**Small two-axis servo pan-tilt mount for a board camera**

**Who and why**
- Robot builders, schools and model-vehicle makers need to aim a small camera or sensor sideways and up and down.
- We sell components to them worldwide. This one ships assembled, ready to screw down and plug in.

**Goals**
- 100,000 a year. A cheap product: cost decides between options that both work.
- Pan 180°, tilt 150°.
- 60° in 0.15 s or less with the camera fitted, at 4.8 V.
- 0.18 N·m peak torque on each axis. Either axis may be blocked at that torque without breakage.

**Size and mass** (without camera and loose cable)
- 50 g at most.
- 75 mm high at most, at any tilt.
- Sweeps no more than 55 mm from the pan axis.
- Base within 42 x 37 mm.

**Must fit**
- Camera module 28 x 28 mm, 9 mm thick at its edge, up to 20 g. It goes in and out by hand, without tools. Allow for a 15 N thumb press on its seat.
- Customer's panel: four M2 screws on 30 x 26 mm, driven from above.
- Customer's hobby servo controller: 4.8 to 6 V, 2 A for both axes, 50 Hz pulses, three-way plugs of 2.54 mm pitch.

**Use and service**
- Indoors or in dry weather, on small vehicles that shake. No sealing needed.
- Cables must not limit either axis.
- A worn drive is replaced with a small screwdriver and a part from any hobby shop.

**Our shop**
- We have press, turning, moulding and assembly lines and our own toolroom. Regular suppliers cover castings, machined and sheet parts, springs, fasteners, motors, electronics and finishing.

# The design

## What the camera and a blocked axis ask

Three loads matter.

- **Holding the camera.** Its centre lies about 18 mm from the tilt axis: 0.2 N x 18 mm = 3.6 N·mm. The tilting head adds about 1 N·mm.
- **A blocked axis.** 180 N·mm passes through every piece between the drive and the obstacle.
- **The thumb.** 15 N, 11.7 mm above the tilt axis, gives 176 N·mm, about the drive's full torque.

## Which drive

Hobby-shop spares and a pulse input mean a hobby servo. Two standard servos of about 40 g each break the 50 g limit. The 4 to 5 g class stalls well below 0.18 N·m. The 9 g micro servo, 23 x 12.2 x 29 mm over its spline, stalls at 0.18 N·m. Two weigh about 23 g with their case screws.

| Axis | Needed | Servo gives |
|---|---|---|
| Tilt, holding | 5 N·mm | 60 N·mm for long (a third of stall) |
| Pan, speeding up | 3.5e-5 kg·m² x 10.5 rad/s / 0.02 s = 18 N·mm | 180 N·mm peak |

No outside gearing is needed. The servo's own bushing carries about 0.5 N of weight, but not the thumb press, see the weak spots.

## Fitting two servos under 75 mm

| Option | At the limits | Verdict |
|---|---|---|
| Pan servo upright in the base, fork on top | floor 1.6 + servo and horn 31.2 + fork floor 2 + plate foot's swing 12.7 + plate's top 30.4 = 78 mm | too high |
| Pan servo hung shaft down in the yoke, shaft at the rear | tilt axis 28 mm from the pan axis; sweep about 59 mm | too wide |
| The same, shaft at the front | tilt axis 17 mm from the pan axis; sweep about 49 mm | chosen |

The tilt axis sits 37.5 mm above the panel. At 70° back, the tilt servo's case passes 0.6 mm from the heads of the pan servo's case screws, and would touch them about 3° later. So the 150° is split into 70° back and 80° forward.

## Getting the tilt servo between the arms

The arms are 29 mm apart inside, and the servo is 29 mm long. Its spline must also enter a horn hub that stands 1.2 mm inside the arm. With that horn already screwed in, one arm of a one-piece yoke would have to be sprung outward by 1.2 mm. That mould would also need slides for the outer faces.

I split the yoke on its middle plane. The tilt servo goes onto its horn while the other side is open. The same joint traps the pan servo's tabs in slots, so the tabs need no screws. The halves stop 0.2 mm apart, which makes the two yoke screws clamp the case. Two pegs with 0.04 mm play a side keep the far pivot about 0.1 mm true. The pivot allows 0.125 mm.

## Carrying torque past the small screws

Both horns lie in pockets that take the torque. The 1.4 mm screws only hold them down.

- **Pan:** the cross horn lies between ribs 2 mm high inside the base's ring. If the long arms take it all, each sees 180 / (2 x 7.9) = 11 N.
- **Tilt:** the single-arm horn lies in a rimmed recess on the left arm. Its tip pushes with 180 / 11.8 = 15 N.

A plate hung from the spline alone would put about 0.2 N·m of thumb load across the servo's bushing. A 4.5 mm pin on the right arm therefore takes half the press. It sees 7.5 N x 1.45 mm / 8.9 mm³ = 1.2 MPa.

## Holding the camera without loose parts

Two clips grip the module's sides, each with a hook reaching 0.9 mm over its edge. A clip opens 1.15 mm as the camera passes. Ridges stand above and below the camera, 29.9 mm apart.

The plate bolts to the servo's tabs through two lugs. Nuts and 2 mm brass spacers are pressed into the lugs, so no spanner is needed.

## Four mouldings

At 100,000 a year, steel moulds pay. Folded aluminium would need a separate pin, clips and horn pockets. PA6 gives a springy clip, a pin that runs dry and holes that take self-tapping screws. Acetal swells less in damp air but is more sensitive to notches, and these pieces have many thin corners.

| Piece | Material | Process | What it asks of the shape |
|---|---|---|---|
| Base | PA6 | moulded along the pan axis | hollow underside, 1.6 mm skin |
| Yoke horn half | PA6 | moulded along the tilt axis | recess, pegs and window all open sideways |
| Yoke pin half | PA6 | moulded along the tilt axis | deck and underside rise 3° where steel shuts on steel |
| Tilt plate | PA6 | moulded square to its face, two slides | windows under the hooks; slides for the cross holes |
| Servos, horns, screws, nuts, spacers | as supplied | bought | – |

General draft is 0.6 to 1°.

## Leads that cross moving joints

Both servos move, so both leads need slack, about 50 mm in all. The pan lead runs down over the bevelled front of the deck. The tilt lead would be dragged round the pin arm if it hung straight out. It runs back into a loop beside the pan servo, then forward through a slotted keeper on the pin half. The leads ship folded in twist ties, which come off before use.

## Assembly and service

1. Screw the cross horn into the base. Press nuts and spacers into the plate.
2. Screw the arm horn into the horn half. Fit the tilt servo, held under power at a known angle, and its centre screw.
3. Lay in the pan servo, close the pin half and drive two screws.
4. Lower the plate over the tilt servo, slide its ear onto the pin, loop the tilt lead into its keeper and drive two bolts.
5. Set this top on the base and drive the pan centre screw from below.

Service reverses this with a small screwdriver. The mount must leave the panel before the pan servo can come out.

## Check against the brief

| Target | Verdict |
|---|---|
| Tilt 150° | Reached at nominal sizes: spline teeth are 18° apart, so fitting can be 9° off, and 80 + 9 = 89° of the 90° available. To be tested on bought servos, as the back end clears by only 0.6 mm |
| Pan 180° | To be tested on bought servos. The stops leave 5° an end, less than half a tooth: fitted 9° off, one end reaches only 95 - 9 = 86°, and the pulses must shift the 180° by 4° |
| 60° in 0.15 s | About 0.12 s (0.10 s plus ramps); to be tested |
| 0.18 N·m peak | Rated at just 0.18 N·m, nothing to spare; to be measured at 4.8 V, and a servo that falls short must give way to a stronger one |
| Blocked axis | To be tested, see below; how long the motor survives a stall is to be asked of its supplier |
| 50 g | Met, 41 g |
| 75 mm high | Met, 37.5 + √(29² + 9²) = 68 mm |
| 55 mm sweep | Met, about 49 mm |
| Base 42 x 37 mm | Met, 37 x 33 mm |
| Camera seat | Fits; clip force to be tested |
| 15 N press | To be tested on the base's ring, see below; until then a finger goes behind the plate |
| Panel screws from above | Met with the yoke panned aside; the driver leans 5° at the front two |
| Controller | Plugs, voltage and pulses met; current to be tested at 6 V, as both servos stalled can draw the full 2 A |
| Free cables | To be tested over full travel |
| Screwdriver service, hobby-shop spares | Screwdriver met; spares fit only as servos of the same 23 x 12.2 x 29 mm size and 20-tooth spline, whose case ends at least 6.3 mm short of the spline's tip, or it rubs on the base's ring; taller micro servos cost backward tilt or do not fit. Which shop models qualify must be listed before release |
| Shaking vehicles | To be tested; the centre screws and tab bolts have nylon locking patches |
| 100,000 a year | Met for moulding: at about 30 s a shot, each mould runs some 830 hours. The assembly line's hours are still to be worked out |
| Cheap | Not costed; needs quotes for the servos and a price for moulding and assembly |

Weak spots still open:

- **Yoke arm.** Pan stalled against the tilt pivot pushes 180 / 17 = 10.6 N sideways. If the leg in front of the arm's window took it alone, it would see 10.6 x 13.3 / 3.5 = about 40 MPa, near the yield of moist nylon. The rest of the arm shares the load; how much has to be calculated before the moulds are cut. If samples fail, the window closes at a cost of 0.25 g an arm.
- **Thumb press.** With the plate upright, 15 N acts 41 mm above the pan servo's bushing: 0.6 N·m, three times what the pin spares the tilt servo. So the base's ring stands 8.5 mm high, 0.2 mm short of the pan servo's case. Under the press the case tips back 1° and comes to rest on it, 11 mm behind the shaft; over a ring 7 mm high it would have to tip 9° first. The ring then carries 600 / 11 = 55 N. The four horn screws hold the same pull, 14 N each, which shears the horn's acetal at 14 / 6.6 = 2 MPa. What the bushing takes before the case rests is not known, so the ring is to be tested with the 15 N, and for rubbing as the yoke pans.
- **Camera.** Only clip friction stops it sliding 1.9 mm between the ridges. If it slips when shaken, they must move closer together.

design.py (build123d, millimetres) builds the pieces and their assembly, and ends with product, the parts list, where each made piece names the folder of its shop programs. Its other words: bodies: what moves as one, the first standing still; joins: how the copies of a body hold; joints: a tree, each at 0 in the pose drawn; flexible: thin and springy; cables: drawn only; order: each copy with the way it comes from, and how far; show: about six seconds of the product at work; stands: false if it is held, hung or bolted down; mounted: what a wall, door or bench holds; in_place: wound, tied or threaded where it sits; carries: the load of its use; yearly: how many are made in a year; spec: the ratings, loads, sizes and flows of such a product; drives: what moves each axis; tools: tool points with their payload. Part 1 of 2:

FILE: design.py
"""Two-axis micro pan-tilt mount: four nylon mouldings and two 9 g servos."""
from math import cos, radians, sin, tan

from build123d import *


DRAFT = 1
FINE_DRAFT = 0.6  # bores, ribs and seats
SHUT_DRAFT = 3  # where the mould shuts steel on steel
EDGE_R, ROOT_R = 0.4, 0.5
LEAD_IN = 0.3
ON_FLOOR = (Align.CENTER, Align.CENTER, Align.MIN)

PAN_AT = 4  # the yoke, turned from the base's long side
LEAN = 50  # the plate, leaning back from upright
PAN_TRAVEL = 180
TILT_TRAVEL = 150
LEAN_MOST = 70  # the two servo cases meet about 3 degrees further back; only a servo 3 mm lower lets the plate lie level

# Micro servo of the SG90 size; z runs from its bottom cover to the tip of its spline.
# The yoke takes 30 over the spline at most, so the taller MG90S is no substitute
SERVO_L, SERVO_W, SERVO_H = 23, 12.2, 29
SERVO_MID = 5.5  # from the shaft to the middle of the case
SERVO_CORNER_R = 1
CASE_H, TOWER_H = 22.5, 26
CASE_SEAMS = (4.5, 16)
TOWER_D, IDLER_D, IDLER_AT = 11.6, 5.5, 6
TAB_Z, TAB_T, TAB_L, TAB_W, TAB_R = 17.2, 2.5, 32, 11.8, 2.5
TAB_PITCH, TAB_SLIT = 28, 1.1
SPLINE_D, SPLINE_ROOT_D, SPLINE_TEETH, SPLINE_PLAY = 4.8, 4.4, 20, 0.03
JOURNAL_D, JOURNAL_PLAY, GEAR_D, GEAR_T = 5, 0.06, 9.6, 2.5
SHAFT_TAP_DEPTH = 5
SERVO_TRAVEL, NUB_AT, NUB_D, NUB_H = 190, 3.8, 1.4, 1  # a nub under the output gear ends its travel
CLOCKING = 5 * 360 / SPLINE_TEETH  # at mid travel, each case lies five teeth round from its horn's long arm
CASE_SCREW_GRID, CASE_SCREW_SINK = (20.4, 9.4), 0.6
CASE_CLEAR_D, CASE_PILOT_D = 1.3, 0.95
LEAD_Z, MOUTH_W, MOUTH_H, MOUTH_DEPTH, MOUTH_FLARE = 5.4, 4.6, 1.8, 1.5, 1.5  # a flared notch next to the bottom cover, in which the lead starts to bend

# Horns; z runs from the flat face to the hub's end
HORN_H, HORN_T, HUB_D = 4.7, 1.5, 7
HORN_WELL_D, HORN_WELL, HORN_SEAT = 4.6, 1.2, 2.2
HORN_HOLE_D, HORN_HOLE_FIRST, HORN_HOLE_PITCH = 1, 4.5, 2
CROSS_W, CROSS_LONG, CROSS_SHORT = 4.2, 20, 16.6
ARM_HORN_L, ARM_HORN_TIP_D = 11.8, 4
HORN_PLAY = 0.1  # a side, in its pocket
HORN_HOLES = [HORN_HOLE_FIRST + k * HORN_HOLE_PITCH for k in range(5)]
CROSS_SCREWS = [(HORN_HOLES[2], 0), (0, HORN_HOLES[1]), (-HORN_HOLES[2], 0), (0, -HORN_HOLES[1])]
ARM_SCREW_AT = HORN_HOLES[3]

# Screws as (diameter, length)
YOKE_SCREW, CASE_SCREW, CENTRE_SCREW = (1.7, 12), (1.2, 20), (2, 5)
HORN_SCREW, HORN_SCREW_PITCH = (1.4, 3.5), 0.64  # blunt, and flush with the arm horn's face
TAB_BOLT = (2, 12)
M2_PITCH, M2_CLEAR, M2_HEAD, M2_NUT = 0.4, 2.2, (4, 1.6), (4, 1.6)
HORN_SCREW_CLEAR = 1.6
SPACER_D, SPACER_L = 4, 2

# Base; its origin is on the pan axis
BASE_W, BASE_L, BASE_T, BASE_R, BASE_DRAFT = 33, 37, 3, 2.5, 3
BASE_MID = 4
BASE_HOLES, BASE_HOLE_D, BASE_CBORE_D, BASE_CBORE = (26, 30), 2.4, 4.2, 1.5
BASE_SKIN, BASE_RIM, BASE_BOSS_D = 1.6, 1.6, 6.6
RING_D, RING_H, RING_WALL = 23.5, 8.5, 1.2  # it ends 0.2 below the pan servo's case, which rests on it when a thumb presses the camera home
RIB_T, RIB_H, RIB_BEND_R = 1, 2, 2
ACCESS_D = 6

# Yoke; its origin is on the pan axis, under the cradle
YOKE_Z = 13
SEAM_X = 0.1  # each half stops short of the middle, so that the screws clamp the servo
YOKE_L, CRADLE_X, CRADLE_R = 35.5, 9.5, 2.2
DECK_Z, FRONT_BEVEL, BACK_BEVEL = 8.7, (5.5, 1.4), (2.6, 1.1)  # at the seam; the bevels as (length, drop)
WING_X, WING_Z, CREASE_Z, INNER_CREASE_Z, TAIL_Z = 13, 6.5, 10, 11, 8.4
ARM_X, ARM_T, ARM_END_R, ARM_NECK_R = 16.5, 2, 5, 1.8
TILT_Y, TILT_Z = -17, 24.5  # with the pan shaft at the pivot's end of the cradle; the servo turned round gives -28
SHOULDER_Y, SHOULDER_Z, SHOULDER_R = -2.5, 28, 3
WINDOW_Y, WINDOW_Z, WINDOW_TOP_L, WINDOW_L, WINDOW_R = -7, (11.2, 20.8), 5, 18, (1, 1.6)
GUSSET_PITCH, GUSSET_T, GUSSET_Z = 14.5, 1.4, 4.4
CRADLE_WALL, CRADLE_FLANGE, SERVO_PLAY = 1.8, 1.5, 0.2
YOKE_SCREW_PITCH, YOKE_SCREW_Z = 30, 5.7
YOKE_CLEAR_D, YOKE_CBORE_D = 1.9, 3.4
YOKE_PILOT_D, YOKE_PILOT = 1.4, 7
PEG_PITCH, PEG_Z, PEG_W, PEG_H, PEG_L = 25.4, 6.3, 1.3, 2.4, 2.2
PEG_PLAY = 0.04  # a side; it leaves the pin within 0.11 of the horn's axis, and the ear has 0.125
PIN_D, PIN_PLAY, THRUST_D, THRUST_T = 4.5, 0.25, 7, 0.5
RIM_T = 0.9
KEEPER_AT, KEEPER_W, KEEPER_T = (9, -7.9, 9.9), 1.6, 1.1  # where the tilt lead lies in its keeper
KEEPER_SLOT = (4, 1.05)  # it squeezes the lead by 0.1

# Tilt plate; its origin is on the tilt axis, y runs up the plate and z out of its face
PLATE_BACK, PLATE_T = 7.4, 1.6
PLATE_MID, PLATE_W, PLATE_R = 1.6, 34.5, 8
PLATE_FOOT, PLATE_STEP, PLATE_TOP = -9, 0.5, 29
TONGUE_X, TONGUE_R = (-11, 13.5), 1
CAMERA, CAMERA_T = 28, 9  # standard 28 x 28 camera module and its edge; a bare board is padded to that thickness
CLIP_PLAY, CLIP_T, CLIP_W, CLIP_H, CLIP_Y, CLIP_FOOT = 0.3, 1.2, 14.5, 12, 11.7, 1.2
CLIP_GRIP = 0.25
HOOK, HOOK_RAKE, HOOK_PLAY, HOOK_TIP = 0.9, 15, 0.3, 0.8  # over the camera; the underside's slope and its height above the camera
SLOT_W, SLOT_L = 3.5, 16.2
RIDGE_T = 1.3
TOP_RIDGE, LOW_RIDGE = (PLATE_MID, 27.2, 14.5, 2.5), (-1.6, -4, 7, 3)  # x, y, length, height
NOTCH_X, NOTCH_W, NOTCH_END = 9.3, 4.2, -5.8
PRONG_T, PRONG_W, PRONG_Y, PRONG_GAP = 1.4, 1.6, -7.2, 2
PRONG_KNEE, PRONG_THROAT, PRONG_H = 2, 3.1, 3.9
LUG_T, LUG_R, LUG_DROP, LUG_ROOT = 2, 2.2, 1.1, 26  # the centre of a lug's round end lies LUG_DROP beyond its hole
SEAT_RIB_W, SPACER_SEAT, NUT_SEAT, SEAT_PRESS = 2.6, 0.9, 1.4, 0.08
EAR_T, EAR_R, EAR_ROOT, EAR_BLEND, EAR_PLAY = 2, 4.4, 14.5, 5.5, 0.45

# Leads: flat three-core, ending in a three-way socket of 2.54 pitch (JR type)
WIRE_D, CORES = 1.2, ("#f7962e plastic", "#dc3430 plastic", "#74463a plastic")  # signal, supply, ground
PLUG_W, PLUG_T, PLUG_L, PLUG_PITCH = 7.9, 2.6, 14, 2.54
PLUG_WINDOW, PLUG_TONGUE, PLUG_STEP = (5.8, 10), (1.3, 2.8), 0.5
COLLAR_L, COLLAR_STEP = 5, 0.15
CONTACT_W, CONTACT_SPAN, CONTACT_BORE = 1.6, (3, 13), 0.8
TIE_R, TIE_D, TIE_PITCH, TIE_TURNS, TIE_TAIL = 3.4, 1.2, 1.5, 3, 3.5

# Places that follow from the sizes above
YOKE_FRONT, YOKE_BACK = SERVO_MID - YOKE_L / 2, SERVO_MID + YOKE_L / 2
ARM_IN = ARM_X - ARM_T
YOKE_SCREW_X = CRADLE_X - CRADLE_WALL
PAN_SERVO_Z = BASE_T + HORN_SEAT + SERVO_H - YOKE_Z
TAB_SLOT_Z = PAN_SERVO_Z - TAB_Z - (TAB_T + SERVO_PLAY) / 2
TILT_HORN_X = -ARM_X - HORN_T
TILT_SERVO_X = TILT_HORN_X + HORN_SEAT + SERVO_H
LUG_X = TILT_SERVO_X - TAB_Z + SPACER_L
EAR_X = ARM_X + THRUST_T + EAR_PLAY
PLATE_FACE = PLATE_BACK + PLATE_T
CLIP_X, HOOK_X, HOOK_Z = CAMERA / 2 + CLIP_PLAY, CAMERA / 2 - CLIP_GRIP - HOOK, CAMERA_T + HOOK_PLAY
TAB_HOLES = (SERVO_MID - TAB_PITCH / 2, SERVO_MID + TAB_PITCH / 2)
YOKE_SCREWS = [(SERVO_MID + s * YOKE_SCREW_PITCH / 2, YOKE_SCREW_Z) for s in (-1, 1)]
PEGS = [(SERVO_MID + s * PEG_PITCH / 2, PEG_Z) for s in (-1, 1)]
CASE_SCREWS = [(SERVO_MID + a * CASE_SCREW_GRID[0] / 2, b * CASE_SCREW_GRID[1] / 2) for a in (-1, 1) for b in (-1, 1)]


def lean_of(depth, angle=DRAFT):
    """How far a drafted wall leans over that depth."""
    return depth * tan(radians(angle))


def corner_at(sketch, x, y):
    return sketch.vertices().sort_by_distance((x, y, 0))[0]


def tangent_from(point, radius, side):
    """Where a line from the point touches a circle round the origin; side 1 is anticlockwise of the point."""
    p = Vector(point)
    along, across = radius**2 / p.length, radius * (1 - (radius / p.length) ** 2) ** 0.5
    touch = p.normalized() * along + p.normalized().rotate(Axis.Z, 90 * side) * across
    return touch.X, touch.Y


def horn_outline(grow):
    """The single-arm horn seen along its shaft, the arm toward +x."""
    hub, tip = HUB_D / 2 + grow, ARM_HORN_TIP_D / 2 + grow
    s = (hub - tip) / ARM_HORN_L
    c = (1 - s * s) ** 0.5
    with BuildSketch() as outline:
        with BuildLine():
            flank = Line((hub * s, hub * c), (ARM_HORN_L + tip * s, tip * c))
            nose = ThreePointArc(flank @ 1, (ARM_HORN_L + tip, 0), (ARM_HORN_L + tip * s, -tip * c))
            other = Line(nose @ 1, (hub * s, -hub * c))
            ThreePointArc(other @ 1, (-hub, 0), flank @ 0)
        make_face()
    return outline.sketch


def cross_outline(width, bend_r):
    """Two channels that cross on the pan axis and run out past the ring."""
    with BuildSketch() as cross:
        Rectangle(2 * RING_D, width)
        Rectangle(width, 2 * RING_D)
        fillet(cross.vertices().sort_by_distance((0, 0, 0))[:4], bend_r)
    return cross.sketch


def spline_outline(grow):
    """Micro servo spline, 4.8 mm, 20 teeth."""
    radii = (SPLINE_D / 2 + grow, SPLINE_ROOT_D / 2 + grow)
    turns = [radians(k * 180 / SPLINE_TEETH) for k in range(2 * SPLINE_TEETH)]
    with BuildSketch() as teeth:
        Polygon(*[(radii[k % 2] * cos(t), radii[k % 2] * sin(t)) for k, t in enumerate(turns)], align=None)
    return teeth.sketch


# ---------------------------------------------------------------- mouldings
def make_base():
    hollow = BASE_T - BASE_SKIN
    ring_r, ring_top = RING_D / 2, BASE_T + RING_H
    pocket_w = CROSS_W + 2 * HORN_PLAY
    holes = [(a * BASE_HOLES[0] / 2, BASE_MID + b * BASE_HOLES[1] / 2) for a in (-1, 1) for b in (-1, 1)]
    with BuildPart() as ribs:  # the walls of the horn's pocket
        with BuildSketch(Plane.XY.offset(BASE_T)):
            add(cross_outline(pocket_w + 2 * RIB_T, RIB_BEND_R - RIB_T))
            add(cross_outline(pocket_w, RIB_BEND_R), mode=Mode.SUBTRACT)
            Circle(ring_r - RING_WALL / 2, mode=Mode.INTERSECT)
        extrude(amount=RIB_H, taper=2 * DRAFT)
        chamfer([e for e in ribs.edges().group_by(Axis.Z)[-1] if e.length > 2 * RIB_T or e.center().length < ring_r - RING_WALL], LEAD_IN)
    with BuildPart() as base:
        with BuildSketch():
            with Locations((0, BASE_MID)):
                RectangleRounded(BASE_W, BASE_L, BASE_R)
        extrude(amount=BASE_T, taper=BASE_DRAFT)
        fillet(base.edges().group_by(Axis.Z)[-1], 1.5 * EDGE_R)
        # Hollow underside, with a rim and four corner bosses
        with BuildSketch() as room:
            with Locations((0, BASE_MID)):
                Rectangle(BASE_W - 2 * BASE_RIM, BASE_L - 2 * BASE_RIM)
            with Locations(holes):
                Circle(BASE_BOSS_D / 2, mode=Mode.SUBTRACT)
            fillet(room.vertices(), 2 * EDGE_R)
        extrude(amount=hollow, taper=2 * DRAFT, mode=Mode.SUBTRACT)
        fillet(base.edges(Select.LAST).group_by(Axis.Z)[-1], ROOT_R)
        # Ring round the pan servo's gear tower
        with BuildSketch(Plane.XZ) as wall:
            Polygon((ring_r - RING_WALL, BASE_T), (ring_r, BASE_T), (ring_r - lean_of(RING_H), ring_top), (ring_r - RING_WALL + lean_of(RING_H), ring_top), align=None)
            fillet(wall.vertices().group_by(Axis.Y)[-1], LEAD_IN)
        revolve(axis=Axis.Z)
        fillet(base.edges(Select.LAST).filter_by(GeomType.CIRCLE).group_by(Axis.Z)[0], ROOT_R)
        add(ribs.part)
        # Mounting holes, 30 x 26, for M2 screws
        with BuildSketch(Plane.XY.offset(BASE_T)):
            with Locations(holes):
                Circle(BASE_CBORE_D / 2)
        extrude(amount=-BASE_CBORE, taper=DRAFT, mode=Mode.SUBTRACT)
        with BuildSketch():
            with Locations(holes):
                Circle(BASE_HOLE_D / 2)
            with Locations(CROSS_SCREWS):
                Circle(HORN_SCREW_CLEAR / 2)
            Circle(ACCESS_D / 2)
        extrude(amount=BASE_T, mode=Mode.SUBTRACT)
    return base.part


def between_arms():
    """The room inside a yoke half: over its deck, which is bevelled at both ends, and within its wing and arm."""
    far, front, back = 2 * YOKE_L, DECK_Z - FRONT_BEVEL[1], DECK_Z - BACK_BEVEL[1]
    with BuildPart() as room:
        with BuildSketch(Plane.YZ.offset(SEAM_X)):
            Polygon((-far, front), (YOKE_FRONT, front), (YOKE_FRONT + FRONT_BEVEL[0], DECK_Z), (YOKE_BACK - BACK_BEVEL[0], DECK_Z), (YOKE_BACK, back),
                    (far, back), (far, far), (-far, far), align=None)
        extrude(amount=ARM_X, dir=(1, 0, lean_of(1, SHUT_DRAFT)))
        with BuildSketch(Plane.XZ):
            Polygon((0, INNER_CREASE_Z - ARM_IN), (ARM_IN, INNER_CREASE_Z), (ARM_IN, far), (0, far), align=None)
        extrude(amount=far, both=True, mode=Mode.INTERSECT)
    return room.part


def seam_pocket(y, z, width, height, depth):
    """A drafted pocket in the seam face, of that size at its floor, with a lead-in round its mouth."""
    flare = 2 * lean_of(depth, FINE_DRAFT)
    with BuildPart() as pocket:
        for grow, deep, taper in ((flare, depth, FINE_DRAFT), (flare + 2 * LEAD_IN, 2 * LEAD_IN, 45)):
            with BuildSketch(Plane.YZ.offset(SEAM_X)):
                with Locations((y, z)):
                    Rectangle(width + grow, height + grow)
            extrude(amount=deep, taper=taper)
    return pocket.part


def yoke_half():
    """What both halves share, on the +x side of the seam."""
    neck_z = TILT_Z - ARM_END_R
    touch = Vector(TILT_Y, TILT_Z) + Vector(tangent_from((SHOULDER_Y - TILT_Y, SHOULDER_Z - TILT_Z), ARM_END_R, 1))
    seat, room = SERVO_W / 2, between_arms()
    # Seat for a 23 x 12.2 micro servo, and slots that trap its tabs; the yoke rests on the tabs
    pockets = [seam_pocket(SERVO_MID, DECK_Z / 2, SERVO_L + SERVO_PLAY, 2 * DECK_Z, seat - SEAM_X),
               seam_pocket(SERVO_MID, TAB_SLOT_Z, TAB_L + SERVO_PLAY, TAB_T + SERVO_PLAY, seat - SEAM_X)]
    with BuildPart() as half:
        # Section: cradle, wing and arm. The mould shuts along the deck and the underside, so both rise from the seam
        with BuildSketch(Plane.XZ) as section:
            Polygon((SEAM_X, 0), (CRADLE_X, lean_of(CRADLE_X - SEAM_X, SHUT_DRAFT)), (CRADLE_X, WING_Z - lean_of(WING_X - CRADLE_X)), (WING_X, WING_Z),
                    (ARM_X, CREASE_Z), (ARM_X, 2 * TILT_Z), (SEAM_X, 2 * TILT_Z), align=None)
            fillet(corner_at(section, CRADLE_X, WING_Z), ROOT_R)
        extrude(amount=YOKE_L, both=True)
        add(room, mode=Mode.SUBTRACT)
        # Outline from the side
        with BuildSketch(Plane.YZ) as side:
            with BuildLine():
                Polyline((TILT_Y, neck_z), (YOKE_FRONT, neck_z), (YOKE_FRONT, -1), (YOKE_BACK, -1), (YOKE_BACK, TAIL_Z), (SHOULDER_Y, SHOULDER_Z), touch)
                ThreePointArc(touch, (TILT_Y - ARM_END_R, TILT_Z), (TILT_Y, neck_z))
            make_face()
            fillet(corner_at(side, YOKE_FRONT, neck_z), ARM_NECK_R)
            fillet(corner_at(side, SHOULDER_Y, SHOULDER_Z), SHOULDER_R)
        extrude(amount=ARM_X + 1, taper=FINE_DRAFT, mode=Mode.INTERSECT)
        fillet(half.faces().sort_by(Axis.Z)[0].edges().sort_by(SortBy.LENGTH)[:2], CRADLE_R)
        # Window in the arm
        with BuildSketch(Plane.YZ.offset(ARM_X)) as window:
            Polygon((WINDOW_Y, WINDOW_Z[0]), (WINDOW_Y + WINDOW_L, WINDOW_Z[0]), (WINDOW_Y + WINDOW_TOP_L, WINDOW_Z[1]), (WINDOW_Y, WINDOW_Z[1]), align=None)
            nose, *corners = window.vertices().sort_by(Axis.X, reverse=True)
            fillet(corners, WINDOW_R[0])
            fillet(corner_at(window, nose.X, nose.Y), WINDOW_R[1])
        extrude(amount=-ARM_T, taper=DRAFT, mode=Mode.SUBTRACT)
        fillet([e for e in half.faces().sort_by(Axis.X)[-1].edges() if e.center().Z > CREASE_Z + EDGE_R], LEAD_IN)
        cradle_side = half.faces().filter_by(Axis.X).filter_by_position(Axis.X, CRADLE_X - EDGE_R, CRADLE_X + EDGE_R)[0]
        fillet(cradle_side.edges().sort_by(Axis.Z)[:-1], LEAD_IN)
        # Gussets under the wing
        for y in (SERVO_MID - GUSSET_PITCH / 2, SERVO_MID + GUSSET_PITCH / 2):
            for x, low, thick in ((CRADLE_X, GUSSET_Z, GUSSET_T), (WING_X, WING_Z, GUSSET_T - 2 * lean_of(WING_X - CRADLE_X))):
                with BuildSketch(Plane.YZ.offset(x)):
                    with Locations((y, low)):
                        Rectangle(thick, WING_Z + 1 - low, align=(Align.CENTER, Align.MIN))
            loft()
        add(pockets, mode=Mode.SUBTRACT)
        with BuildSketch(Plane.YZ.offset(seat)):
            with Locations((SERVO_MID, DECK_Z / 2 + lean_of(seat, SHUT_DRAFT))):
                RectangleRounded(SERVO_L - 2 * SERVO_CORNER_R, DECK_Z - 2 * CRADLE_FLANGE, 2 * EDGE_R)  # cored to an even wall
        extrude(amount=CRADLE_X - CRADLE_WALL - seat, taper=DRAFT, mode=Mode.SUBTRACT)
        fillet(half.edges(Select.LAST).group_by(Axis.X)[-1], ROOT_R)
    return half.part


def lead_keeper():
    """A slotted fin on the deck. It grips the tilt lead, flat under the plate's sweep and away from the arm"""
    x, y, z = KEEPER_AT
    length, jaw = KEEPER_SLOT[0], KEEPER_SLOT[1] / 2
    root, mouth = x + length / 2, x - length / 2
    tip = mouth - 2 * LEAD_IN
    slot = [(tip, jaw + LEAD_IN), (mouth, jaw + lean_of(length, FINE_DRAFT)), (root, jaw)]
    with BuildPart() as keeper:
        with BuildSketch(Plane.YZ.offset(ARM_IN)):
            with Locations((y, WING_Z)):
                Rectangle(KEEPER_W, z + jaw + KEEPER_T + lean_of(ARM_IN - tip) - WING_Z, align=(Align.CENTER, Align.MIN))
        extrude(amount=tip - ARM_IN, taper=DRAFT)
        with BuildSketch(Plane.XZ) as side:
            Polygon((tip, DECK_Z - 1), (root, DECK_Z - 1), (ARM_IN, DECK_Z), (ARM_IN, TILT_Z), (tip, TILT_Z),
                    *[(u, z + h) for u, h in slot], *[(u, z - h) for u, h in reversed(slot)], align=None)
            fillet([corner_at(side, root, z + s * jaw) for s in (-1, 1)], LEAD_IN)
        extrude(amount=YOKE_L, both=True, mode=Mode.INTERSECT)
    return keeper.part


def make_pin_half():
    half, keeper = yoke_half(), lead_keeper()
    # Sockets for the other half's pegs, open toward the servo
    sockets = [seam_pocket(y - side * PEG_W / 2, z, 2 * (PEG_W + PEG_PLAY), PEG_H + 2 * PEG_PLAY, PEG_L + LEAD_IN) for (y, z), side in zip(PEGS, (-1, 1))]
    with BuildPart() as part:
        add([half, keeper])
        add(sockets, mode=Mode.SUBTRACT)
        # Thrust boss and pivot pin
        with BuildSketch(Plane.YZ.offset(ARM_X)):
            with Locations((TILT_Y, TILT_Z)):
                Circle(THRUST_D / 2)
        extrude(amount=THRUST_T, taper=5 * DRAFT)
        with BuildSketch(Plane.YZ.offset(ARM_X + THRUST_T)):
            with Locations((TILT_Y, TILT_Z)):
                Circle(PIN_D / 2)
        extrude(amount=EAR_PLAY + EAR_T)
        chamfer(part.faces().sort_by(Axis.X)[-1].edges(), LEAD_IN)
        # Counterbored holes for the two yoke screws
        with BuildSketch(Plane.YZ):
            with Locations(YOKE_SCREWS):
                Circle(YOKE_CLEAR_D / 2)
        extrude(amount=YOKE_SCREW_X, mode=Mode.SUBTRACT)
        with BuildSketch(Plane.YZ.offset(ARM_X)):
            with Locations(YOKE_SCREWS):
                Circle(YOKE_CBORE_D / 2 + lean_of(ARM_X - YOKE_SCREW_X, FINE_DRAFT))
        extrude(amount=YOKE_SCREW_X - ARM_X, taper=FINE_DRAFT, mode=Mode.SUBTRACT)
    return part.part


def make_horn_half():
    half = yoke_half()
    outer_face = Plane((-ARM_X, TILT_Y, TILT_Z), x_dir=(0, 1, 0), z_dir=(-1, 0, 0))
    with BuildPart() as mouth:  # lead-in from the recess's floor into the hub's bore
        with Locations(outer_face.offset(-LEAD_IN)):
            Cone(HUB_D / 2 + HORN_PLAY, HUB_D / 2 + HORN_PLAY + LEAD_IN, LEAD_IN, align=ON_FLOOR)
        with BuildSketch(outer_face):
            add(horn_outline(HORN_PLAY))
        extrude(amount=-ARM_T, mode=Mode.INTERSECT)
    with BuildPart() as part:
        add(mirror(half, Plane.YZ, mode=Mode.PRIVATE))
        # Two pegs, which line the halves up before the screws go in
        flare = 2 * lean_of(PEG_L + LEAD_IN + 2 * SEAM_X, FINE_DRAFT)
        with BuildSketch(Plane.YZ.offset(-SEAM_X)):
            with Locations(PEGS):
                Rectangle(PEG_W + flare, PEG_H + flare)
        extrude(amount=PEG_L, taper=FINE_DRAFT)
        chamfer(part.edges().group_by(Axis.X)[-1], LEAD_IN)
        # Rim round the horn's recess
        with BuildSketch(outer_face):
            add(horn_outline(HORN_PLAY + RIM_T))
        extrude(amount=HORN_T, taper=DRAFT)
        with BuildSketch(outer_face.offset(HORN_T)):
            add(horn_outline(HORN_PLAY + lean_of(HORN_T)))
        extrude(amount=-HORN_T, taper=DRAFT, mode=Mode.SUBTRACT)
        chamfer(part.faces().sort_by(Axis.X)[0].edges(), LEAD_IN)
        # Bore for the horn's hub, and the hole for its screw
        with BuildSketch(outer_face):
            Circle(HUB_D / 2 + HORN_PLAY)
            with Locations((ARM_SCREW_AT, 0)):
                Circle(HORN_SCREW_CLEAR / 2)
        extrude(amount=-ARM_T, mode=Mode.SUBTRACT)
        add(mouth.part, mode=Mode.SUBTRACT)
        # The ends of the cradle are cored on beyond the tabs
        with BuildSketch(Plane.YZ.offset(-SERVO_W / 2)):
            with Locations([(y, TAB_SLOT_Z) for y in TAB_HOLES]):
                RectangleRounded(TAB_L - TAB_PITCH, TAB_T - LEAD_IN, ROOT_R)
        extrude(amount=SERVO_W / 2 - YOKE_SCREW_X, taper=DRAFT, mode=Mode.SUBTRACT)
        # Pilot holes for the yoke screws, with a lead-in
        with BuildSketch(Plane.YZ):
            with Locations(YOKE_SCREWS):
                Circle(YOKE_PILOT_D / 2)
        extrude(amount=-YOKE_PILOT, mode=Mode.SUBTRACT)
        chamfer(part.edges(Select.LAST).filter_by(GeomType.CIRCLE).group_by(Axis.X)[-1], LEAD_IN)
    return part.part


def hanger(x, thick, centre, radius, roots, drop=0):
    """A lug or ear behind the tilt plate: round at its end, drafted on both faces, and rooted between two places along the plate."""
    low, high = [Vector(centre, -drop) + Vector(tangent_from((y - centre, PLATE_BACK + drop), radius, side)) for y, side in zip(roots, (1, -1))]
    past_tip = drop + radius + 1
    at_root, at_tip = lean_of(PLATE_BACK, FINE_DRAFT), lean_of(past_tip, FINE_DRAFT)
    with BuildPart() as lug:
        with BuildSketch(Plane.YZ.offset(x - 1)):
            with BuildLine():
                Polyline(low, (roots[0], PLATE_BACK), (roots[1], PLATE_BACK), high)
                ThreePointArc(high, (centre, -drop - radius), low)
            make_face()
        extrude(amount=thick + 2)
        with BuildSketch(Plane.XZ):
            Polygon((x + at_tip, -past_tip), (x + thick - at_tip, -past_tip), (x + thick + at_root, PLATE_BACK), (x - at_root, PLATE_BACK), align=None)
        extrude(amount=2 * PLATE_TOP, both=True, mode=Mode.INTERSECT)
    return lug.part


def lug_roots():
    """Where each servo lug begins and ends along the plate."""
    flare = LUG_R + lean_of(PLATE_BACK + LUG_DROP, FINE_DRAFT)
    return (PLATE_FOOT, TAB_HOLES[0] + flare), (TAB_HOLES[1] - flare, LUG_ROOT)


def seat_rib(y, roots):
    """A rib down both faces of a lug, in which its spacer and its nut are seated"""
    outline = hanger(LUG_X - LUG_T, 3 * LUG_T, y, LUG_R, roots, LUG_DROP)
    flare = lean_of(PLATE_BACK, FINE_DRAFT)
    with BuildPart() as rib:
        with BuildSketch(Plane.XY.offset(PLATE_BACK)):
            with Locations((LUG_X - SPACER_SEAT - flare, y)):
                Rectangle(SPACER_SEAT + LUG_T + NUT_SEAT + 2 * flare, SEAT_RIB_W + 2 * flare, align=(Align.MIN, Align.CENTER))
        extrude(amount=-2 * PLATE_BACK, taper=FINE_DRAFT)
        add(outline, mode=Mode.INTERSECT)
    return rib.part


def spacer_seat(y):
    """The room for a spacer, which is pressed in, and the bolt's hole behind it, each with a lead-in."""
    seat_r, hole_r = (SPACER_D - SEAT_PRESS) / 2, M2_CLEAR / 2
    with BuildPart() as seat:
        with BuildSketch(Plane((LUG_X, y, 0))):
            Polygon((LUG_T, 0), (LUG_T, hole_r), (LEAD_IN, hole_r), (0, hole_r + LEAD_IN), (0, seat_r), (LEAD_IN - SPACER_SEAT, seat_r),
                    (-SPACER_SEAT - LEAD_IN, seat_r + 2 * LEAD_IN), (-SPACER_SEAT - LEAD_IN, 0), align=None)
        revolve(axis=Axis((0, y, 0), (1, 0, 0)))
    return seat.part


def nut_seat(y):
    """The room for an M2 nut, which is pressed in and held by four flats, with a lead-in."""
    with BuildPart() as seat:
        for start, deep, taper in ((0, NUT_SEAT - LEAD_IN, 0), (NUT_SEAT - LEAD_IN, 2 * LEAD_IN, -30)):
            with BuildSketch(Plane.YZ.offset(LUG_X + LUG_T + start)):
                with Locations((y, 0)):
                    RegularPolygon((M2_NUT[0] - SEAT_PRESS) / 2, 6, major_radius=False, rotation=30)
            extrude(amount=deep, taper=taper)
    return seat.part


def clip_inside():
    """A clip's inner face as (x, z), from its root to the nose of its hook."""
    return [(CLIP_X, 0), (HOOK_X + HOOK, HOOK_Z), (HOOK_X, HOOK_Z + lean_of(HOOK, HOOK_RAKE))]


def prong_inside():
    """A prong's inner face as (x, z), from its root to the throat."""
    return [(NOTCH_W / 2, 0), (NOTCH_W / 2 - lean_of(PRONG_KNEE, SHUT_DRAFT), PRONG_KNEE), (PRONG_GAP / 2, PRONG_THROAT)]


def upstand(section, y, width, height, tip_r=0, root_r=0, draft=DRAFT):
    """A clip or prong on the plate's face: its section across the plate, with drafted ends."""
    root, tip = width / 2, width / 2 - lean_of(height, draft)
    end = [(width, -1), (width, 0), (root, 0), (tip, height)]
    with BuildPart() as blade:
        with BuildSketch(Plane((0, y, PLATE_FACE), x_dir=(1, 0, 0), z_dir=(0, -1, 0))) as profile:
            Polygon(*section, align=None)
            if tip_r:
                fillet(profile.vertices().group_by(Axis.Y)[-1], tip_r)
        extrude(amount=width, both=True)
        with BuildSketch(Plane((0, y, PLATE_FACE), x_dir=(0, 1, 0), z_dir=(1, 0, 0))) as side:
            Polygon(*end, *[(-u, z) for u, z in reversed(end)], align=None)
            if root_r:
                fillet([corner_at(side, s * root, 0) for s in (-1, 1)], root_r)
        extrude(amount=PLATE_W, both=True, mode=Mode.INTERSECT)
    return blade.part


def make_tilt_plate():
    left, right = PLATE_MID - PLATE_W / 2, PLATE_MID + PLATE_W / 2
    outer, ear_side = CLIP_X + CLIP_T, EAR_X + EAR_T + lean_of(PLATE_BACK, FINE_DRAFT)
    # The hooks close over an edge of up to 9.3, and the leaning faces under them grip one from 6 up.
    nose_z = clip_inside()[-1][1] + LEAD_IN
    clip = [*reversed(clip_inside()), (outer + CLIP_FOOT, 0), (outer, CLIP_FOOT), (outer - lean_of(CLIP_H, FINE_DRAFT), CLIP_H), (outer - HOOK_TIP, CLIP_H),
            (HOOK_X + lean_of(LEAD_IN), nose_z)]
    leg, tip = NOTCH_W / 2 + PRONG_T, PRONG_GAP / 2
    prong = [*reversed(prong_inside()), (leg, 0), (leg - lean_of(PRONG_KNEE, SHUT_DRAFT), PRONG_KNEE + EDGE_R), (tip + PRONG_T, PRONG_H), (tip + LEAD_IN, PRONG_H)]
    clips = [upstand([(PLATE_MID + s * x, z) for x, z in clip][::s], CLIP_Y, CLIP_W, CLIP_H, LEAD_IN, CLIP_FOOT) for s in (-1, 1)]
    prongs = [upstand([(NOTCH_X + s * x, z) for x, z in prong][::s], PRONG_Y, PRONG_W, PRONG_H, EDGE_R) for s in (-1, 1)]
    lugs = [hanger(LUG_X, LUG_T, y, LUG_R, roots, LUG_DROP) for y, roots in zip(TAB_HOLES, lug_roots())]
    ribs = [seat_rib(y, roots) for y, roots in zip(TAB_HOLES, lug_roots())]
    seats = [seat(y) for y in TAB_HOLES for seat in (spacer_seat, nut_seat)]
    ear = hanger(EAR_X, EAR_T, 0, EAR_R, (PLATE_STEP, EAR_ROOT))
    with BuildPart() as plate:
        with BuildSketch(Plane.XY.offset(PLATE_BACK)) as outline:
            Polygon((TONGUE_X[0], PLATE_FOOT), (TONGUE_X[1], PLATE_FOOT), (TONGUE_X[1], PLATE_STEP), (ear_side, PLATE_STEP), (ear_side, EAR_ROOT),
                    (right, EAR_ROOT + EAR_BLEND), (right, PLATE_TOP), (left, PLATE_TOP), (left, PLATE_STEP), (TONGUE_X[0], PLATE_STEP), align=None)
            fillet(outline.vertices().group_by(Axis.Y)[-1], PLATE_R)
            fillet(outline.vertices().group_by(Axis.Y)[0], TONGUE_R)
            fillet([corner_at(outline, x, PLATE_STEP) for x in (left, *TONGUE_X)], 1.5 * EDGE_R)
            fillet(corner_at(outline, right, EAR_ROOT + EAR_BLEND), PLATE_R)
        extrude(amount=PLATE_T, taper=DRAFT)
        fillet(plate.edges().group_by(Axis.Z)[-1], EDGE_R)
        # Windows through which the mould forms the hooks, and the notch for the camera's lead
        with BuildSketch(Plane.XY.offset(PLATE_BACK)):
            with Locations([(PLATE_MID + s * (CLIP_X - SLOT_W / 2), CLIP_Y) for s in (-1, 1)]):
                RectangleRounded(SLOT_W + 2 * lean_of(PLATE_T, FINE_DRAFT), SLOT_L, ROOT_R)
        extrude(amount=PLATE_T, taper=FINE_DRAFT, mode=Mode.SUBTRACT)
        with Locations((NOTCH_X, NOTCH_END, PLATE_BACK)):
            Box(NOTCH_W, NOTCH_END - PLATE_FOOT + 1, PLATE_T, align=(Align.CENTER, Align.MAX, Align.MIN), mode=Mode.SUBTRACT)
        add(clips + prongs)
        # Ridges that locate the camera
        for x, y, length, height in (TOP_RIDGE, LOW_RIDGE):
            with BuildSketch(Plane.XY.offset(PLATE_FACE)):
                with Locations((x, y)):
                    Rectangle(length, RIDGE_T)
            extrude(amount=height, taper=DRAFT)
            fillet(plate.edges(Select.LAST).group_by(Axis.Z)[-1], EDGE_R)
        # Servo lugs, for tab holes 28 apart, and the pivot ear, flush with the plate's edge
        add(lugs)
        roots = plate.edges(Select.LAST).group_by(Axis.Z)[-1]
        fillet([e for e in roots if e.center().Y > 0], ROOT_R)
        add([ear, *ribs])
        add(seats, mode=Mode.SUBTRACT)
        with BuildSketch(Plane.YZ.offset(EAR_X + EAR_T / 2)):
            Circle((PIN_D + PIN_PLAY) / 2)
        extrude(amount=EAR_T, both=True, mode=Mode.SUBTRACT)
        with Locations(Plane.YZ.offset(EAR_X - LEAD_IN)):
            Cone((PIN_D + PIN_PLAY) / 2 + 2 * LEAD_IN, (PIN_D + PIN_PLAY) / 2 - LEAD_IN, 3 * LEAD_IN, align=ON_FLOOR, mode=Mode.SUBTRACT)
    return plate.part


# ---------------------------------------------------------------- bought parts
def make_servo_case():
    gear_z = TOWER_H - 1 - GEAR_T
    with BuildPart() as case:
        with BuildSketch():
            with Locations((SERVO_MID, 0)):
                RectangleRounded(SERVO_L, SERVO_W, SERVO_CORNER_R)
        extrude(amount=CASE_H)
        fillet(case.edges().group_by(Axis.Z)[0] + case.edges().group_by(Axis.Z)[-1], EDGE_R)
        # Seams of the bottom cover and the gear cap
        for z in CASE_SEAMS:
            with BuildSketch(Plane.XY.offset(z)):
                with Locations((SERVO_MID, 0)):
                    Rectangle(SERVO_L + 1, SERVO_W + 1)
                    RectangleRounded(SERVO_L - LEAD_IN, SERVO_W - LEAD_IN, SERVO_CORNER_R, mode=Mode.SUBTRACT)
            extrude(amount=LEAD_IN / 2, mode=Mode.SUBTRACT)
        # Mounting tabs
        with BuildSketch(Plane.XY.offset(TAB_Z)):
            with Locations((SERVO_MID, 0)):
                RectangleRounded(TAB_L, TAB_W, TAB_R)
            with Locations([(x, 0) for x in TAB_HOLES]):
                Circle(M2_CLEAR / 2, mode=Mode.SUBTRACT)
            with Locations([(SERVO_MID + s * TAB_L / 2, 0) for s in (-1, 1)]):
                Rectangle(TAB_L - TAB_PITCH, TAB_SLIT, mode=Mode.SUBTRACT)
        extrude(amount=TAB_T)
        # Gear tower
        with BuildSketch(Plane.XY.offset(CASE_H - EDGE_R)):
            Circle(TOWER_D / 2)
            with Locations((IDLER_AT, 0)):
                Circle(IDLER_D / 2)
        extrude(amount=TOWER_H - CASE_H + EDGE_R)
        chamfer(case.edges().group_by(Axis.Z)[-1], LEAD_IN)
        # Bushing and room for the output gear
        with Locations((0, 0, gear_z - JOURNAL_PLAY / 2)):
            Cylinder(GEAR_D / 2 + LEAD_IN, GEAR_T + JOURNAL_PLAY, align=ON_FLOOR, mode=Mode.SUBTRACT)
        with Locations((0, 0, TAB_Z)):
            Cylinder((JOURNAL_D + JOURNAL_PLAY) / 2, SERVO_H, align=ON_FLOOR, mode=Mode.SUBTRACT)
        # Track for the output gear's nub
        with BuildSketch(Plane.XY.offset(gear_z)):
            SlotArc(Edge.make_circle(NUB_AT, start_angle=-SERVO_TRAVEL / 2, end_angle=SERVO_TRAVEL / 2), NUB_D + JOURNAL_PLAY)
        extrude(amount=-NUB_H - LEAD_IN, mode=Mode.SUBTRACT)
        # Case screws and the lead's mouth
        with Locations(CASE_SCREWS):
            Cylinder(CASE_SCREW[0], CASE_SCREW_SINK, align=ON_FLOOR, mode=Mode.SUBTRACT)
            Cylinder(CASE_CLEAR_D / 2, CASE_SEAMS[1], align=ON_FLOOR, mode=Mode.SUBTRACT)
            Cylinder(CASE_PILOT_D / 2, CASE_SCREW_SINK + CASE_SCREW[1] + 1, align=ON_FLOOR, mode=Mode.SUBTRACT)
        with BuildSketch(Plane.XZ):
            with Locations((SERVO_MID - SERVO_L / 2, LEAD_Z - MOUTH_H / 2)):
                Polygon((0, 0), (MOUTH_DEPTH, 0), (MOUTH_DEPTH, MOUTH_H), (0, MOUTH_H + MOUTH_FLARE), align=None)
        extrude(amount=MOUTH_W / 2, both=True, mode=Mode.SUBTRACT)
    return case.part


def make_servo_output():
    """At mid travel its nub points along the case's length, +x."""
    with BuildPart() as output:
        with Locations((0, 0, TAB_Z + LEAD_IN)):
            Cylinder(JOURNAL_D / 2, TOWER_H - TAB_Z, align=ON_FLOOR)
        with Locations((0, 0, TOWER_H - 1 - GEAR_T)):
            Cylinder(GEAR_D / 2, GEAR_T, align=ON_FLOOR)
            with Locations((NUB_AT, 0, -NUB_H)):
                Cylinder(NUB_D / 2, NUB_H, align=ON_FLOOR)
        with BuildSketch(Plane.XY.offset(TOWER_H)):
            add(spline_outline(0))
        extrude(amount=SERVO_H - TOWER_H)
        Cone(SPLINE_D / 2 - LEAD_IN + SERVO_H, SPLINE_D / 2 - LEAD_IN, SERVO_H, align=ON_FLOOR, mode=Mode.INTERSECT)  # lead-in on the spline
        with Locations((0, 0, SERVO_H - SHAFT_TAP_DEPTH)):
            Cylinder(CENTRE_SCREW[0] / 2, SHAFT_TAP_DEPTH, align=ON_FLOOR, mode=Mode.SUBTRACT)
    return output.part


def horn(arms, holes):
    with BuildPart() as part:
        with BuildSketch():
            add(arms)
            with Locations(holes):
                Circle(HORN_HOLE_D / 2, mode=Mode.SUBTRACT)
        extrude(amount=HORN_T)
        Cylinder(HUB_D / 2, HORN_H, align=ON_FLOOR)
        chamfer(part.edges().group_by(Axis.Z)[-1], LEAD_IN)
        Cylinder(HORN_WELL_D / 2, HORN_WELL, align=ON_FLOOR, mode=Mode.SUBTRACT)
        Cylinder(M2_CLEAR / 2, HORN_H, align=ON_FLOOR, mode=Mode.SUBTRACT)
        with BuildSketch(Plane.XY.offset(HORN_SEAT)):
            add(spline_outline(SPLINE_PLAY))
        extrude(amount=HORN_H, mode=Mode.SUBTRACT)
        with Locations((0, 0, HORN_H - 2 * LEAD_IN)):
            Cone(SPLINE_ROOT_D / 2 - LEAD_IN / 2, SPLINE_D / 2 + LEAD_IN, 2 * LEAD_IN, align=ON_FLOOR, mode=Mode.SUBTRACT)
    return part.part


def make_cross_horn():
    with BuildSketch() as arms:
        SlotOverall(CROSS_LONG, CROSS_W)  # the long arms are trimmed to lie flat inside the ring
        SlotOverall(CROSS_SHORT, CROSS_W, rotation=90)
    return horn(arms.sketch, [(s * r, 0) for s in (-1, 1) for r in HORN_HOLES[:3]] + [(0, s * r) for s in (-1, 1) for r in HORN_HOLES[:2]])


def make_arm_horn():
    return horn(horn_outline(0), [(r, 0) for r in HORN_HOLES])


def pan_head_screw(d, length, head_d, head_h, tip_d, tip_l):
    with BuildPart() as screw:
        with BuildSketch(Plane.XZ):
            with BuildLine():
                Polyline((head_d / 2, head_h / 2), (head_d / 2, 0), (d / 2, 0), (d / 2, tip_l - length), (tip_d / 2, -length), (0, -length), (0, head_h), (0.3 * head_d, head_h))
                RadiusArc((0.3 * head_d, head_h), (head_d / 2, head_h / 2), 0.75 * head_h)
            make_face()
        revolve(axis=Axis.Z)
        for plane in (Plane.XZ, Plane.YZ):  # cross recess
            with BuildSketch(plane):
                Polygon((-0.27 * head_d, head_h), (-0.08 * head_d, 0.3 * head_h), (0.08 * head_d, 0.3 * head_h), (0.27 * head_d, head_h), align=None)
            extrude(amount=0.06 * head_d, both=True, mode=Mode.SUBTRACT)
    return screw.part


def make_tapping_screw(d, length):
    return pan_head_screw(d, length, 1.9 * d, 0.83 * d, 0.2 * d, 0.8 * d)


def make_horn_screw():
    d, length = HORN_SCREW
    return pan_head_screw(d, length, 1.9 * d, 0.8 * d, 0.7 * d, 0.2 * d)


def make_machine_screw(d, length):
    return pan_head_screw(d, length, *M2_HEAD, 0.75 * d, 0.12 * d)


def make_nut():
    flats, height = M2_NUT
    with BuildPart() as nut:
        Cylinder(flats / 2 / cos(radians(30)), height, align=ON_FLOOR)
        chamfer(nut.edges().filter_by(GeomType.CIRCLE), LEAD_IN)
        with BuildSketch():
            RegularPolygon(flats / 2, 6, major_radius=False)
            Circle(TAB_BOLT[0] / 2, mode=Mode.SUBTRACT)
        extrude(amount=height, mode=Mode.INTERSECT)
    return nut.part


def make_spacer():
    with BuildPart() as spacer:
        Cylinder(SPACER_D / 2, SPACER_L, align=ON_FLOOR)
        Cylinder(M2_CLEAR / 2, SPACER_L, align=ON_FLOOR, mode=Mode.SUBTRACT)
    return spacer.part


def make_plug():
    """Its origin is where the wires enter; the latches look along +y."""
    window_l = PLUG_WINDOW[1] - PLUG_WINDOW[0]
    with BuildPart() as plug:
        Box(PLUG_W, PLUG_T, PLUG_L, align=ON_FLOOR)
        chamfer(plug.edges().filter_by(Axis.Z).group_by(Axis.Y)[-1], LEAD_IN)
        Box(PLUG_W + 2 * COLLAR_STEP, PLUG_T + 2 * COLLAR_STEP, COLLAR_L, align=ON_FLOOR)
        with Locations((0, PLUG_T / 2 - PLUG_STEP, PLUG_WINDOW[0])):
            Box(PLUG_W, PLUG_STEP, window_l, align=(Align.CENTER, Align.MIN, Align.MIN), mode=Mode.SUBTRACT)
            with GridLocations(PLUG_PITCH, 0, len(CORES), 1):
                Box(PLUG_TONGUE[0], PLUG_STEP, PLUG_TONGUE[1], align=(Align.CENTER, Align.MIN, Align.MIN))
        with GridLocations(PLUG_PITCH, 0, len(CORES), 1):
            Box(CONTACT_W, CONTACT_W, CONTACT_SPAN[1], align=ON_FLOOR, mode=Mode.SUBTRACT)
            Box(CONTACT_BORE + LEAD_IN, CONTACT_BORE + LEAD_IN, PLUG_L, align=ON_FLOOR, mode=Mode.SUBTRACT)
    return plug.part


def make_contact():
    crimp_l = PLUG_WINDOW[0] + PLUG_TONGUE[1] - CONTACT_SPAN[0]
    with BuildPart() as contact:
        with Locations((0, 0, CONTACT_SPAN[0])):
            Cylinder(WIRE_D / 2, crimp_l, align=ON_FLOOR)
        with Locations((0, 0, CONTACT_SPAN[0] + crimp_l)):
            Box(CONTACT_W, CONTACT_W, CONTACT_SPAN[1] - CONTACT_SPAN[0] - crimp_l, align=ON_FLOOR)
        with Locations((0, 0, PLUG_WINDOW[1])):
            Box(CONTACT_BORE, CONTACT_BORE, PLUG_L, align=ON_FLOOR, mode=Mode.SUBTRACT)
    return contact.part


def make_twist_tie():
    """Wound round z; its two ends meet on +x and are twisted together."""
    half_h, twist_r, root = TIE_PITCH * TIE_TURNS / 2, 0.55 * TIE_D, TIE_R + 2 * TIE_D
    coil = [(TIE_R * cos(radians(a)), TIE_R * sin(radians(a)), TIE_PITCH * a / 360 - half_h) for a in range(60, 360 * TIE_TURNS - 30, 30)]
    end = [(TIE_R + TIE_D / 2, -TIE_D, half_h - TIE_D / 4), (root - TIE_D / 2, -twist_r, TIE_D)]
    end += [(root + TIE_D / 2 + TIE_TAIL * a / 270, -twist_r * cos(radians(a)), -twist_r * sin(radians(a))) for a in range(0, 271, 45)]
    wire, lengths = Edge.make_spline([(x, -y, -z) for x, y, z in reversed(end)] + coil + end), 8 * TIE_TURNS
    with BuildPart() as tie:
        with BuildSketch(Plane(wire @ 0, z_dir=wire % 0)):
            Circle(TIE_D / 2)
        sweep(path=Wire([wire.trim(k / lengths, (k + 1) / lengths) for k in range(lengths)]))
    return tie.part


# ---------------------------------------------------------------- assembly
def facing(origin, z_dir, x_dir=(0, 1, 0)):
    return Location(Plane(origin, x_dir=x_dir, z_dir=z_dir))

LEFT, RIGHT, FORWARD, UP, DOWN = (-1, 0, 0), (1, 0, 0), (0, -1, 0), (0, 0, 1), (0, 0, -1)
YOKE = Pos(0, 0, YOKE_Z) * Rot(0, 0, PAN_AT)
HEAD = YOKE * Pos(0, TILT_Y, TILT_Z) * Rot(90 - LEAN, 0, 0)
PAN_SERVO = YOKE * facing((0, 0, PAN_SERVO_Z), DOWN)
TILT_SERVO = HEAD * facing((TILT_SERVO_X, 0, 0), LEFT)
CROSS_HORN = Pos(0, 0, BASE_T)
ARM_HORN = YOKE * facing((TILT_HORN_X, TILT_Y, TILT_Z), RIGHT)
ON_SPLINE = Pos(0, 0, HORN_SEAT + SERVO_H) * Rot(180, 0, 0) * Rot(0, 0, -CLOCKING)  # a servo's output, seen from its horn
IN_WELL = Pos(0, 0, HORN_WELL) * Rot(180, 0, 0)

# Each lead is folded into a hank. A hank's x runs through its tie, and its loops lie in x and y.
# The ties are packing: they come off before use and free 200 mm of lead, of which the joints ask about 50.
PAN_HANK = facing((1.3, -24, 10.3), (0.2, -0.4, 0.9), (0.9, -0.3, -1 / 3))
TILT_HANK = facing((28.5, -27, 13), (0.3, -0.5, 0.8), (-0.3, -0.82, -0.4))
PLUGS = [facing((-11.6, -19.4, 12.3), (-0.14, -0.17, 1), (-0.45, -0.87, -0.21)), facing((38.5, -27.2, 11.4), (0.8, -0.3, -0.6), (0.6, -0.2, 0.9))]
TIES = [PAN_HANK * facing((0, 0, 0), RIGHT, (0, -1, 0.9)), TILT_HANK * facing((0, 0, 0), RIGHT, DOWN)]
WAYS = [(k - 1) * PLUG_PITCH for k in range(len(CORES))]

if __name__ == "__main__":
    plug, contact, tie = make_plug(), make_contact(), make_twist_tie()
    case, output, spacer, nut = make_servo_case(), make_servo_output(), make_spacer(), make_nut()
    yoke_screw, case_screw, horn_screw = make_tapping_screw(*YOKE_SCREW), make_tapping_screw(*CASE_SCREW), make_horn_screw()
    tab_bolt, centre_screw = make_machine_screw(*TAB_BOLT), make_machine_screw(*CENTRE_SCREW)
    assembly = Compound(children=[
        Location() * make_base(),  # Base-1
        YOKE * make_horn_half(),  # Yoke horn half-1
        YOKE * make_pin_half(),  # Yoke pin half-1
        HEAD * make_tilt_plate(),  # Tilt plate-1
        *[servo * case for servo in (PAN_SERVO, TILT_SERVO)],  # Servo case
        *[place * ON_SPLINE * output for place in (CROSS_HORN, ARM_HORN)],  # Servo output
        *[servo * facing((x, y, CASE_SCREW_SINK), DOWN) * case_screw for servo in (PAN_SERVO, TILT_SERVO) for x, y in CASE_SCREWS],  # Servo case screw
        CROSS_HORN * make_cross_horn(),  # Cross horn-1
        ARM_HORN * make_arm_horn(),  # Arm horn-1
        *[place * IN_WELL * centre_screw for place in (CROSS_HORN, ARM_HORN)],  # Centre screw
        *[facing((x, y, BASE_T - BASE_SKIN), DOWN) * horn_screw for x, y in CROSS_SCREWS],  # Horn screw
        YOKE * facing((-ARM_IN, TILT_Y + ARM_SCREW_AT, TILT_Z), RIGHT) * horn_screw,  # Horn screw-5
        *[YOKE * facing((YOKE_SCREW_X, y, z), RIGHT) * yoke_screw for y, z in YOKE_SCREWS],  # Yoke screw
        *[HEAD * facing((LUG_X, y, 0), LEFT) * spacer for y in TAB_HOLES],  # Spacer
        *[HEAD * facing((LUG_X - SPACER_L - TAB_T, y, 0), LEFT) * tab_bolt for y in TAB_HOLES],  # Tab bolt
        *[HEAD * facing((LUG_X + LUG_T, y, 0), RIGHT, UP) * nut for y in TAB_HOLES],  # Tab nut
        *[place * plug for place in PLUGS],  # Plug
        *[place * Pos(x, 0, 0) * contact for place in PLUGS for x in WAYS],  # Plug contact
        *[place * tie for place in TIES],  # Twist tie
    ])


def point(frame, *xyz):
    return tuple((frame * Pos(*xyz)).position)


def way(frame, *xyz):
    return tuple(Vector(point(frame, *xyz)) - frame.position)


def copies(name, *numbers):
    return [f"{name}-{n}" for n in numbers]


def through_tie(lane, heading):
    """Where a strand passes its tie, in one of four lanes."""
    return [(s * heading * TIE_PITCH * TIE_TURNS / 2, (lane - 1.5) * WIRE_D, 0) for s in (-1, 1)]


def lead(body, servo, run, hank, loops, plug):
    """The three cores of a servo's lead: out of the case, along the run, round the loops of its hank and into the plug.
    A row of the run is a body, a point on it, the lead's heading and the way across the ribbon."""
    mouth = SERVO_MID - SERVO_L / 2
    cores = []
    for finish, k in zip(CORES, (1, 0, -1)):
        stations = [(body, point(servo, mouth + MOUTH_DEPTH, -k * WIRE_D, LEAD_Z))]
        stations += [(on, point(BODY_FRAMES[on], *(Vector(p) + Vector(across).normalized() * k * WIRE_D))) for on, p, _, across in run]
        stations += [("base", point(hank, x, y, z + k * WIRE_D)) for x, y, z in loops]
        stations += [("base", point(plug, k * PLUG_PITCH, 0, z)) for z in (0, CONTACT_SPAN[0])]
        legs = [Vector(b) - Vector(a) for (_, a), (_, b) in zip(stations, stations[1:])]
        turns = [a / a.length**2 + b / b.length**2 for a, b in zip(legs[:-2], legs[1:-1])]
        headings = [way(servo, *LEFT), *[way(BODY_FRAMES[on], *h) for on, _, h, _ in run], *turns[len(run):], legs[-1], legs[-1]]
        cores.append({"d": WIRE_D, "finish": finish, "through": [[on, p, tuple(Vector(h).normalized())] for (on, p), h in zip(stations, headings)]})
    return cores


BODY_FRAMES = {"yoke": YOKE, "head": HEAD}
# The pan lead starts its bend inside the flared mouth and runs down over the deck's front bevel, under the sweep of the plate's foot
PAN_RUN = [("yoke", (-0.1, -7.7, 14.7), (0, -0.7, -0.5), LEFT),
           ("yoke", (-1.2, -11.3, 10.6), (-0.2, -0.7, -0.7), (-0.9, 0, 0.3)),
           ("yoke", (-2.8, -14, 7.9), (-0.5, -0.6, -0.6), (-0.6, -0.2, 0.7)),
           ("yoke", (-4.3, -18.6, 2.7), (0.2, -0.7, -0.8), (0.3, -0.6, 0.7))]
PAN_LOOPS = [(-5.5, 3, 1),
             *through_tie(3, 1), (10, 2, 0.5), (15.5, 2.5, -0.5), (20.5, -1.5, -0.5), (19.5, -6.5, 1), (14.5, -8.5, 1), (7.5, -4.5, 0),
             *through_tie(0, -1), (-7.5, -3.5, 0.5), (-15, -5.5, 0.5), (-23, -2, -0.5), (-22.5, 3, -4.5), (-19, 4, -6.5), (-11, 2, -4.5),
             *through_tie(2, 1), (7.5, 0.5, -1.5), (14, 1, -3.5), (19, -1.5, -2), (18.5, -6, 2), (14, -7, 3.5), (7.5, -3.5, 1.5),
             *through_tie(1, -1), (-7.5, -1, -5.5)]
# The tilt lead stays between the arms, clear of the gap that the plate closes. It runs back under its servo into a slack loop beside
# the pan servo and comes forward through the keeper; over the tilt range the loop rolls 2 mm forward and 9 back
TILT_RUN = [("head", (8.3, -10.4, -4.5), (0.3, -0.3, -1), (-0.6, -0.8, 0.2)),
            ("yoke", (9.8, 10, 19.5), (-0.2, 0.5, -0.7), (-1.1, 0.1, 0.4)),
            ("yoke", (8.6, 10.7, 14.7), (0, -0.2, -1), LEFT),
            ("yoke", (8.6, 5, 10.2), FORWARD, LEFT),
            ("yoke", KEEPER_AT, FORWARD, LEFT),
            ("yoke", (10.1, -13.8, 8.6), (0.5, -0.9, -0.2), (-0.8, -0.4, -0.1)),
            ("yoke", (18.8, -18.5, 8), (0.9, -0.6, -0.3), (-0.4, -0.8, 0.4))]
TILT_LOOPS = [(-6.5, -6, 0.5),
              *through_tie(0, 1), (6.5, -3, -2), (14, -2.5, -4), (16.5, 1.5, -2.5), (14.5, 4.5, 1.5), (10.5, 4, 3), (6.5, 2, 2),
              *through_tie(2, -1), (-5.5, 2.5, -0.5), (-7, 7, -2.5), (-6, 14, -5), (-7.5, 20, -2), (-10, 20, 2), (-11, 17.5, 4), (-9.5, 8.5, 2.5), (-6.5, 0.5, 0),
              *through_tie(1, 1), (9.5, -3.5, -4), (14, -2, -5.5), (17.5, 3.5, -1.5), (12, 6, 2.5), (4.5, 3, 0.5),
              *through_tie(3, -1), (-3.5, 3, 0.5)]

SERVO = "micro servo 23 x 12.2 x 29 over the spline, 4.8 to 6 V, 0.18 N m, 180 degrees, metal gears"
STALL_TORQUE, CAMERA_KG = 0.18, 0.02
THUMB = 15  # newtons, pressing the camera home
# A servo holds a third of its stall torque for long; head and camera ask 0.005 N m of the tilt servo, and about 0.02 of either to speed up
DRIVE = {"rated": STALL_TORQUE / 3, "peak": STALL_TORQUE, "speed": 600, "brake": False}  # 0.10 s for 60 degrees at 4.8 V
PLUG = "three-way plug for supply and signal, JR type, 2.54 pitch, 6 V 3 A"
NYLON = {"material": "PA6", "finish": "#26272c plastic"}
TO_PIN, TO_HORN = way(YOKE, *RIGHT), way(YOKE, *LEFT)

product = {
    "name": "Two-axis micro pan-tilt mount",
    "yearly": 100000,
    "pieces": {
        "Base": {"folder": "base", **NYLON},
        "Yoke horn half": {"folder": "yoke_horn_half", **NYLON},
        "Yoke pin half": {"folder": "yoke_pin_half", **NYLON},
        "Tilt plate": {"folder": "tilt_plate", **NYLON},
        "Servo case": {"bought": SERVO, "material": "ABS", "finish": "black plastic", "grams": 9.8},
        "Servo output": {"bought": SERVO, "material": "brass", "finish": "brass", "grams": 1,
                         "threads": [{"male": False, "d": CENTRE_SCREW[0], "pitch": M2_PITCH, "from": [0, 0, SERVO_H], "to": [0, 0, SERVO_H - SHAFT_TAP_DEPTH]}]},
        "Servo case screw": {"bought": "TAPPING %gx%g" % CASE_SCREW},  # they come fitted in the servo
        "Cross horn": {"bought": "micro servo cross horn, 20 teeth", "material": "acetal (POM)", "finish": "black plastic", "grams": 0.35},
        "Arm horn": {"bought": "micro servo single-arm horn, 20 teeth", "material": "acetal (POM)", "finish": "black plastic", "grams": 0.25},
        "Centre screw": {"bought": "ISO7045 M%gx%g" % CENTRE_SCREW},  # with a nylon locking patch
        # They thread through the horn's whole 1.5 mm and only keep it down: the pockets take the torque
        "Horn screw": {"bought": "thread-forming pan head screw for plastics %g x %g, cross recess" % HORN_SCREW, "material": "cold-heading steel C10C", "finish": "zinc steel", "grams": 0.08,
                       "threads": [{"male": True, "d": HORN_SCREW[0], "pitch": -HORN_SCREW_PITCH, "from": [0, 0, 0], "to": [0, 0, -HORN_SCREW[1]]}]},
        "Yoke screw": {"bought": "TAPPING %gx%g" % YOKE_SCREW},
        "Spacer": {"bought": f"round brass spacer for M2, {SPACER_D} x {SPACER_L}", "material": "brass", "finish": "brass", "grams": 0.1},
        "Tab bolt": {"bought": "ISO7045 M%gx%g" % TAB_BOLT},  # tightened to 0.05 N m on a nylon locking patch
        "Tab nut": {"bought": "ISO4032 M2"},
        "Plug": {"bought": PLUG, "material": "PBT", "finish": "black plastic", "grams": 0.25},
        "Plug contact": {"bought": PLUG, "material": "brass", "finish": "tin", "grams": 0.06},
        "Twist tie": {"bought": "twist tie, plastic-coated steel wire", "material": "steel wire", "finish": "#2b2d30 plastic", "flexible": True, "grams": 0.2},
    },
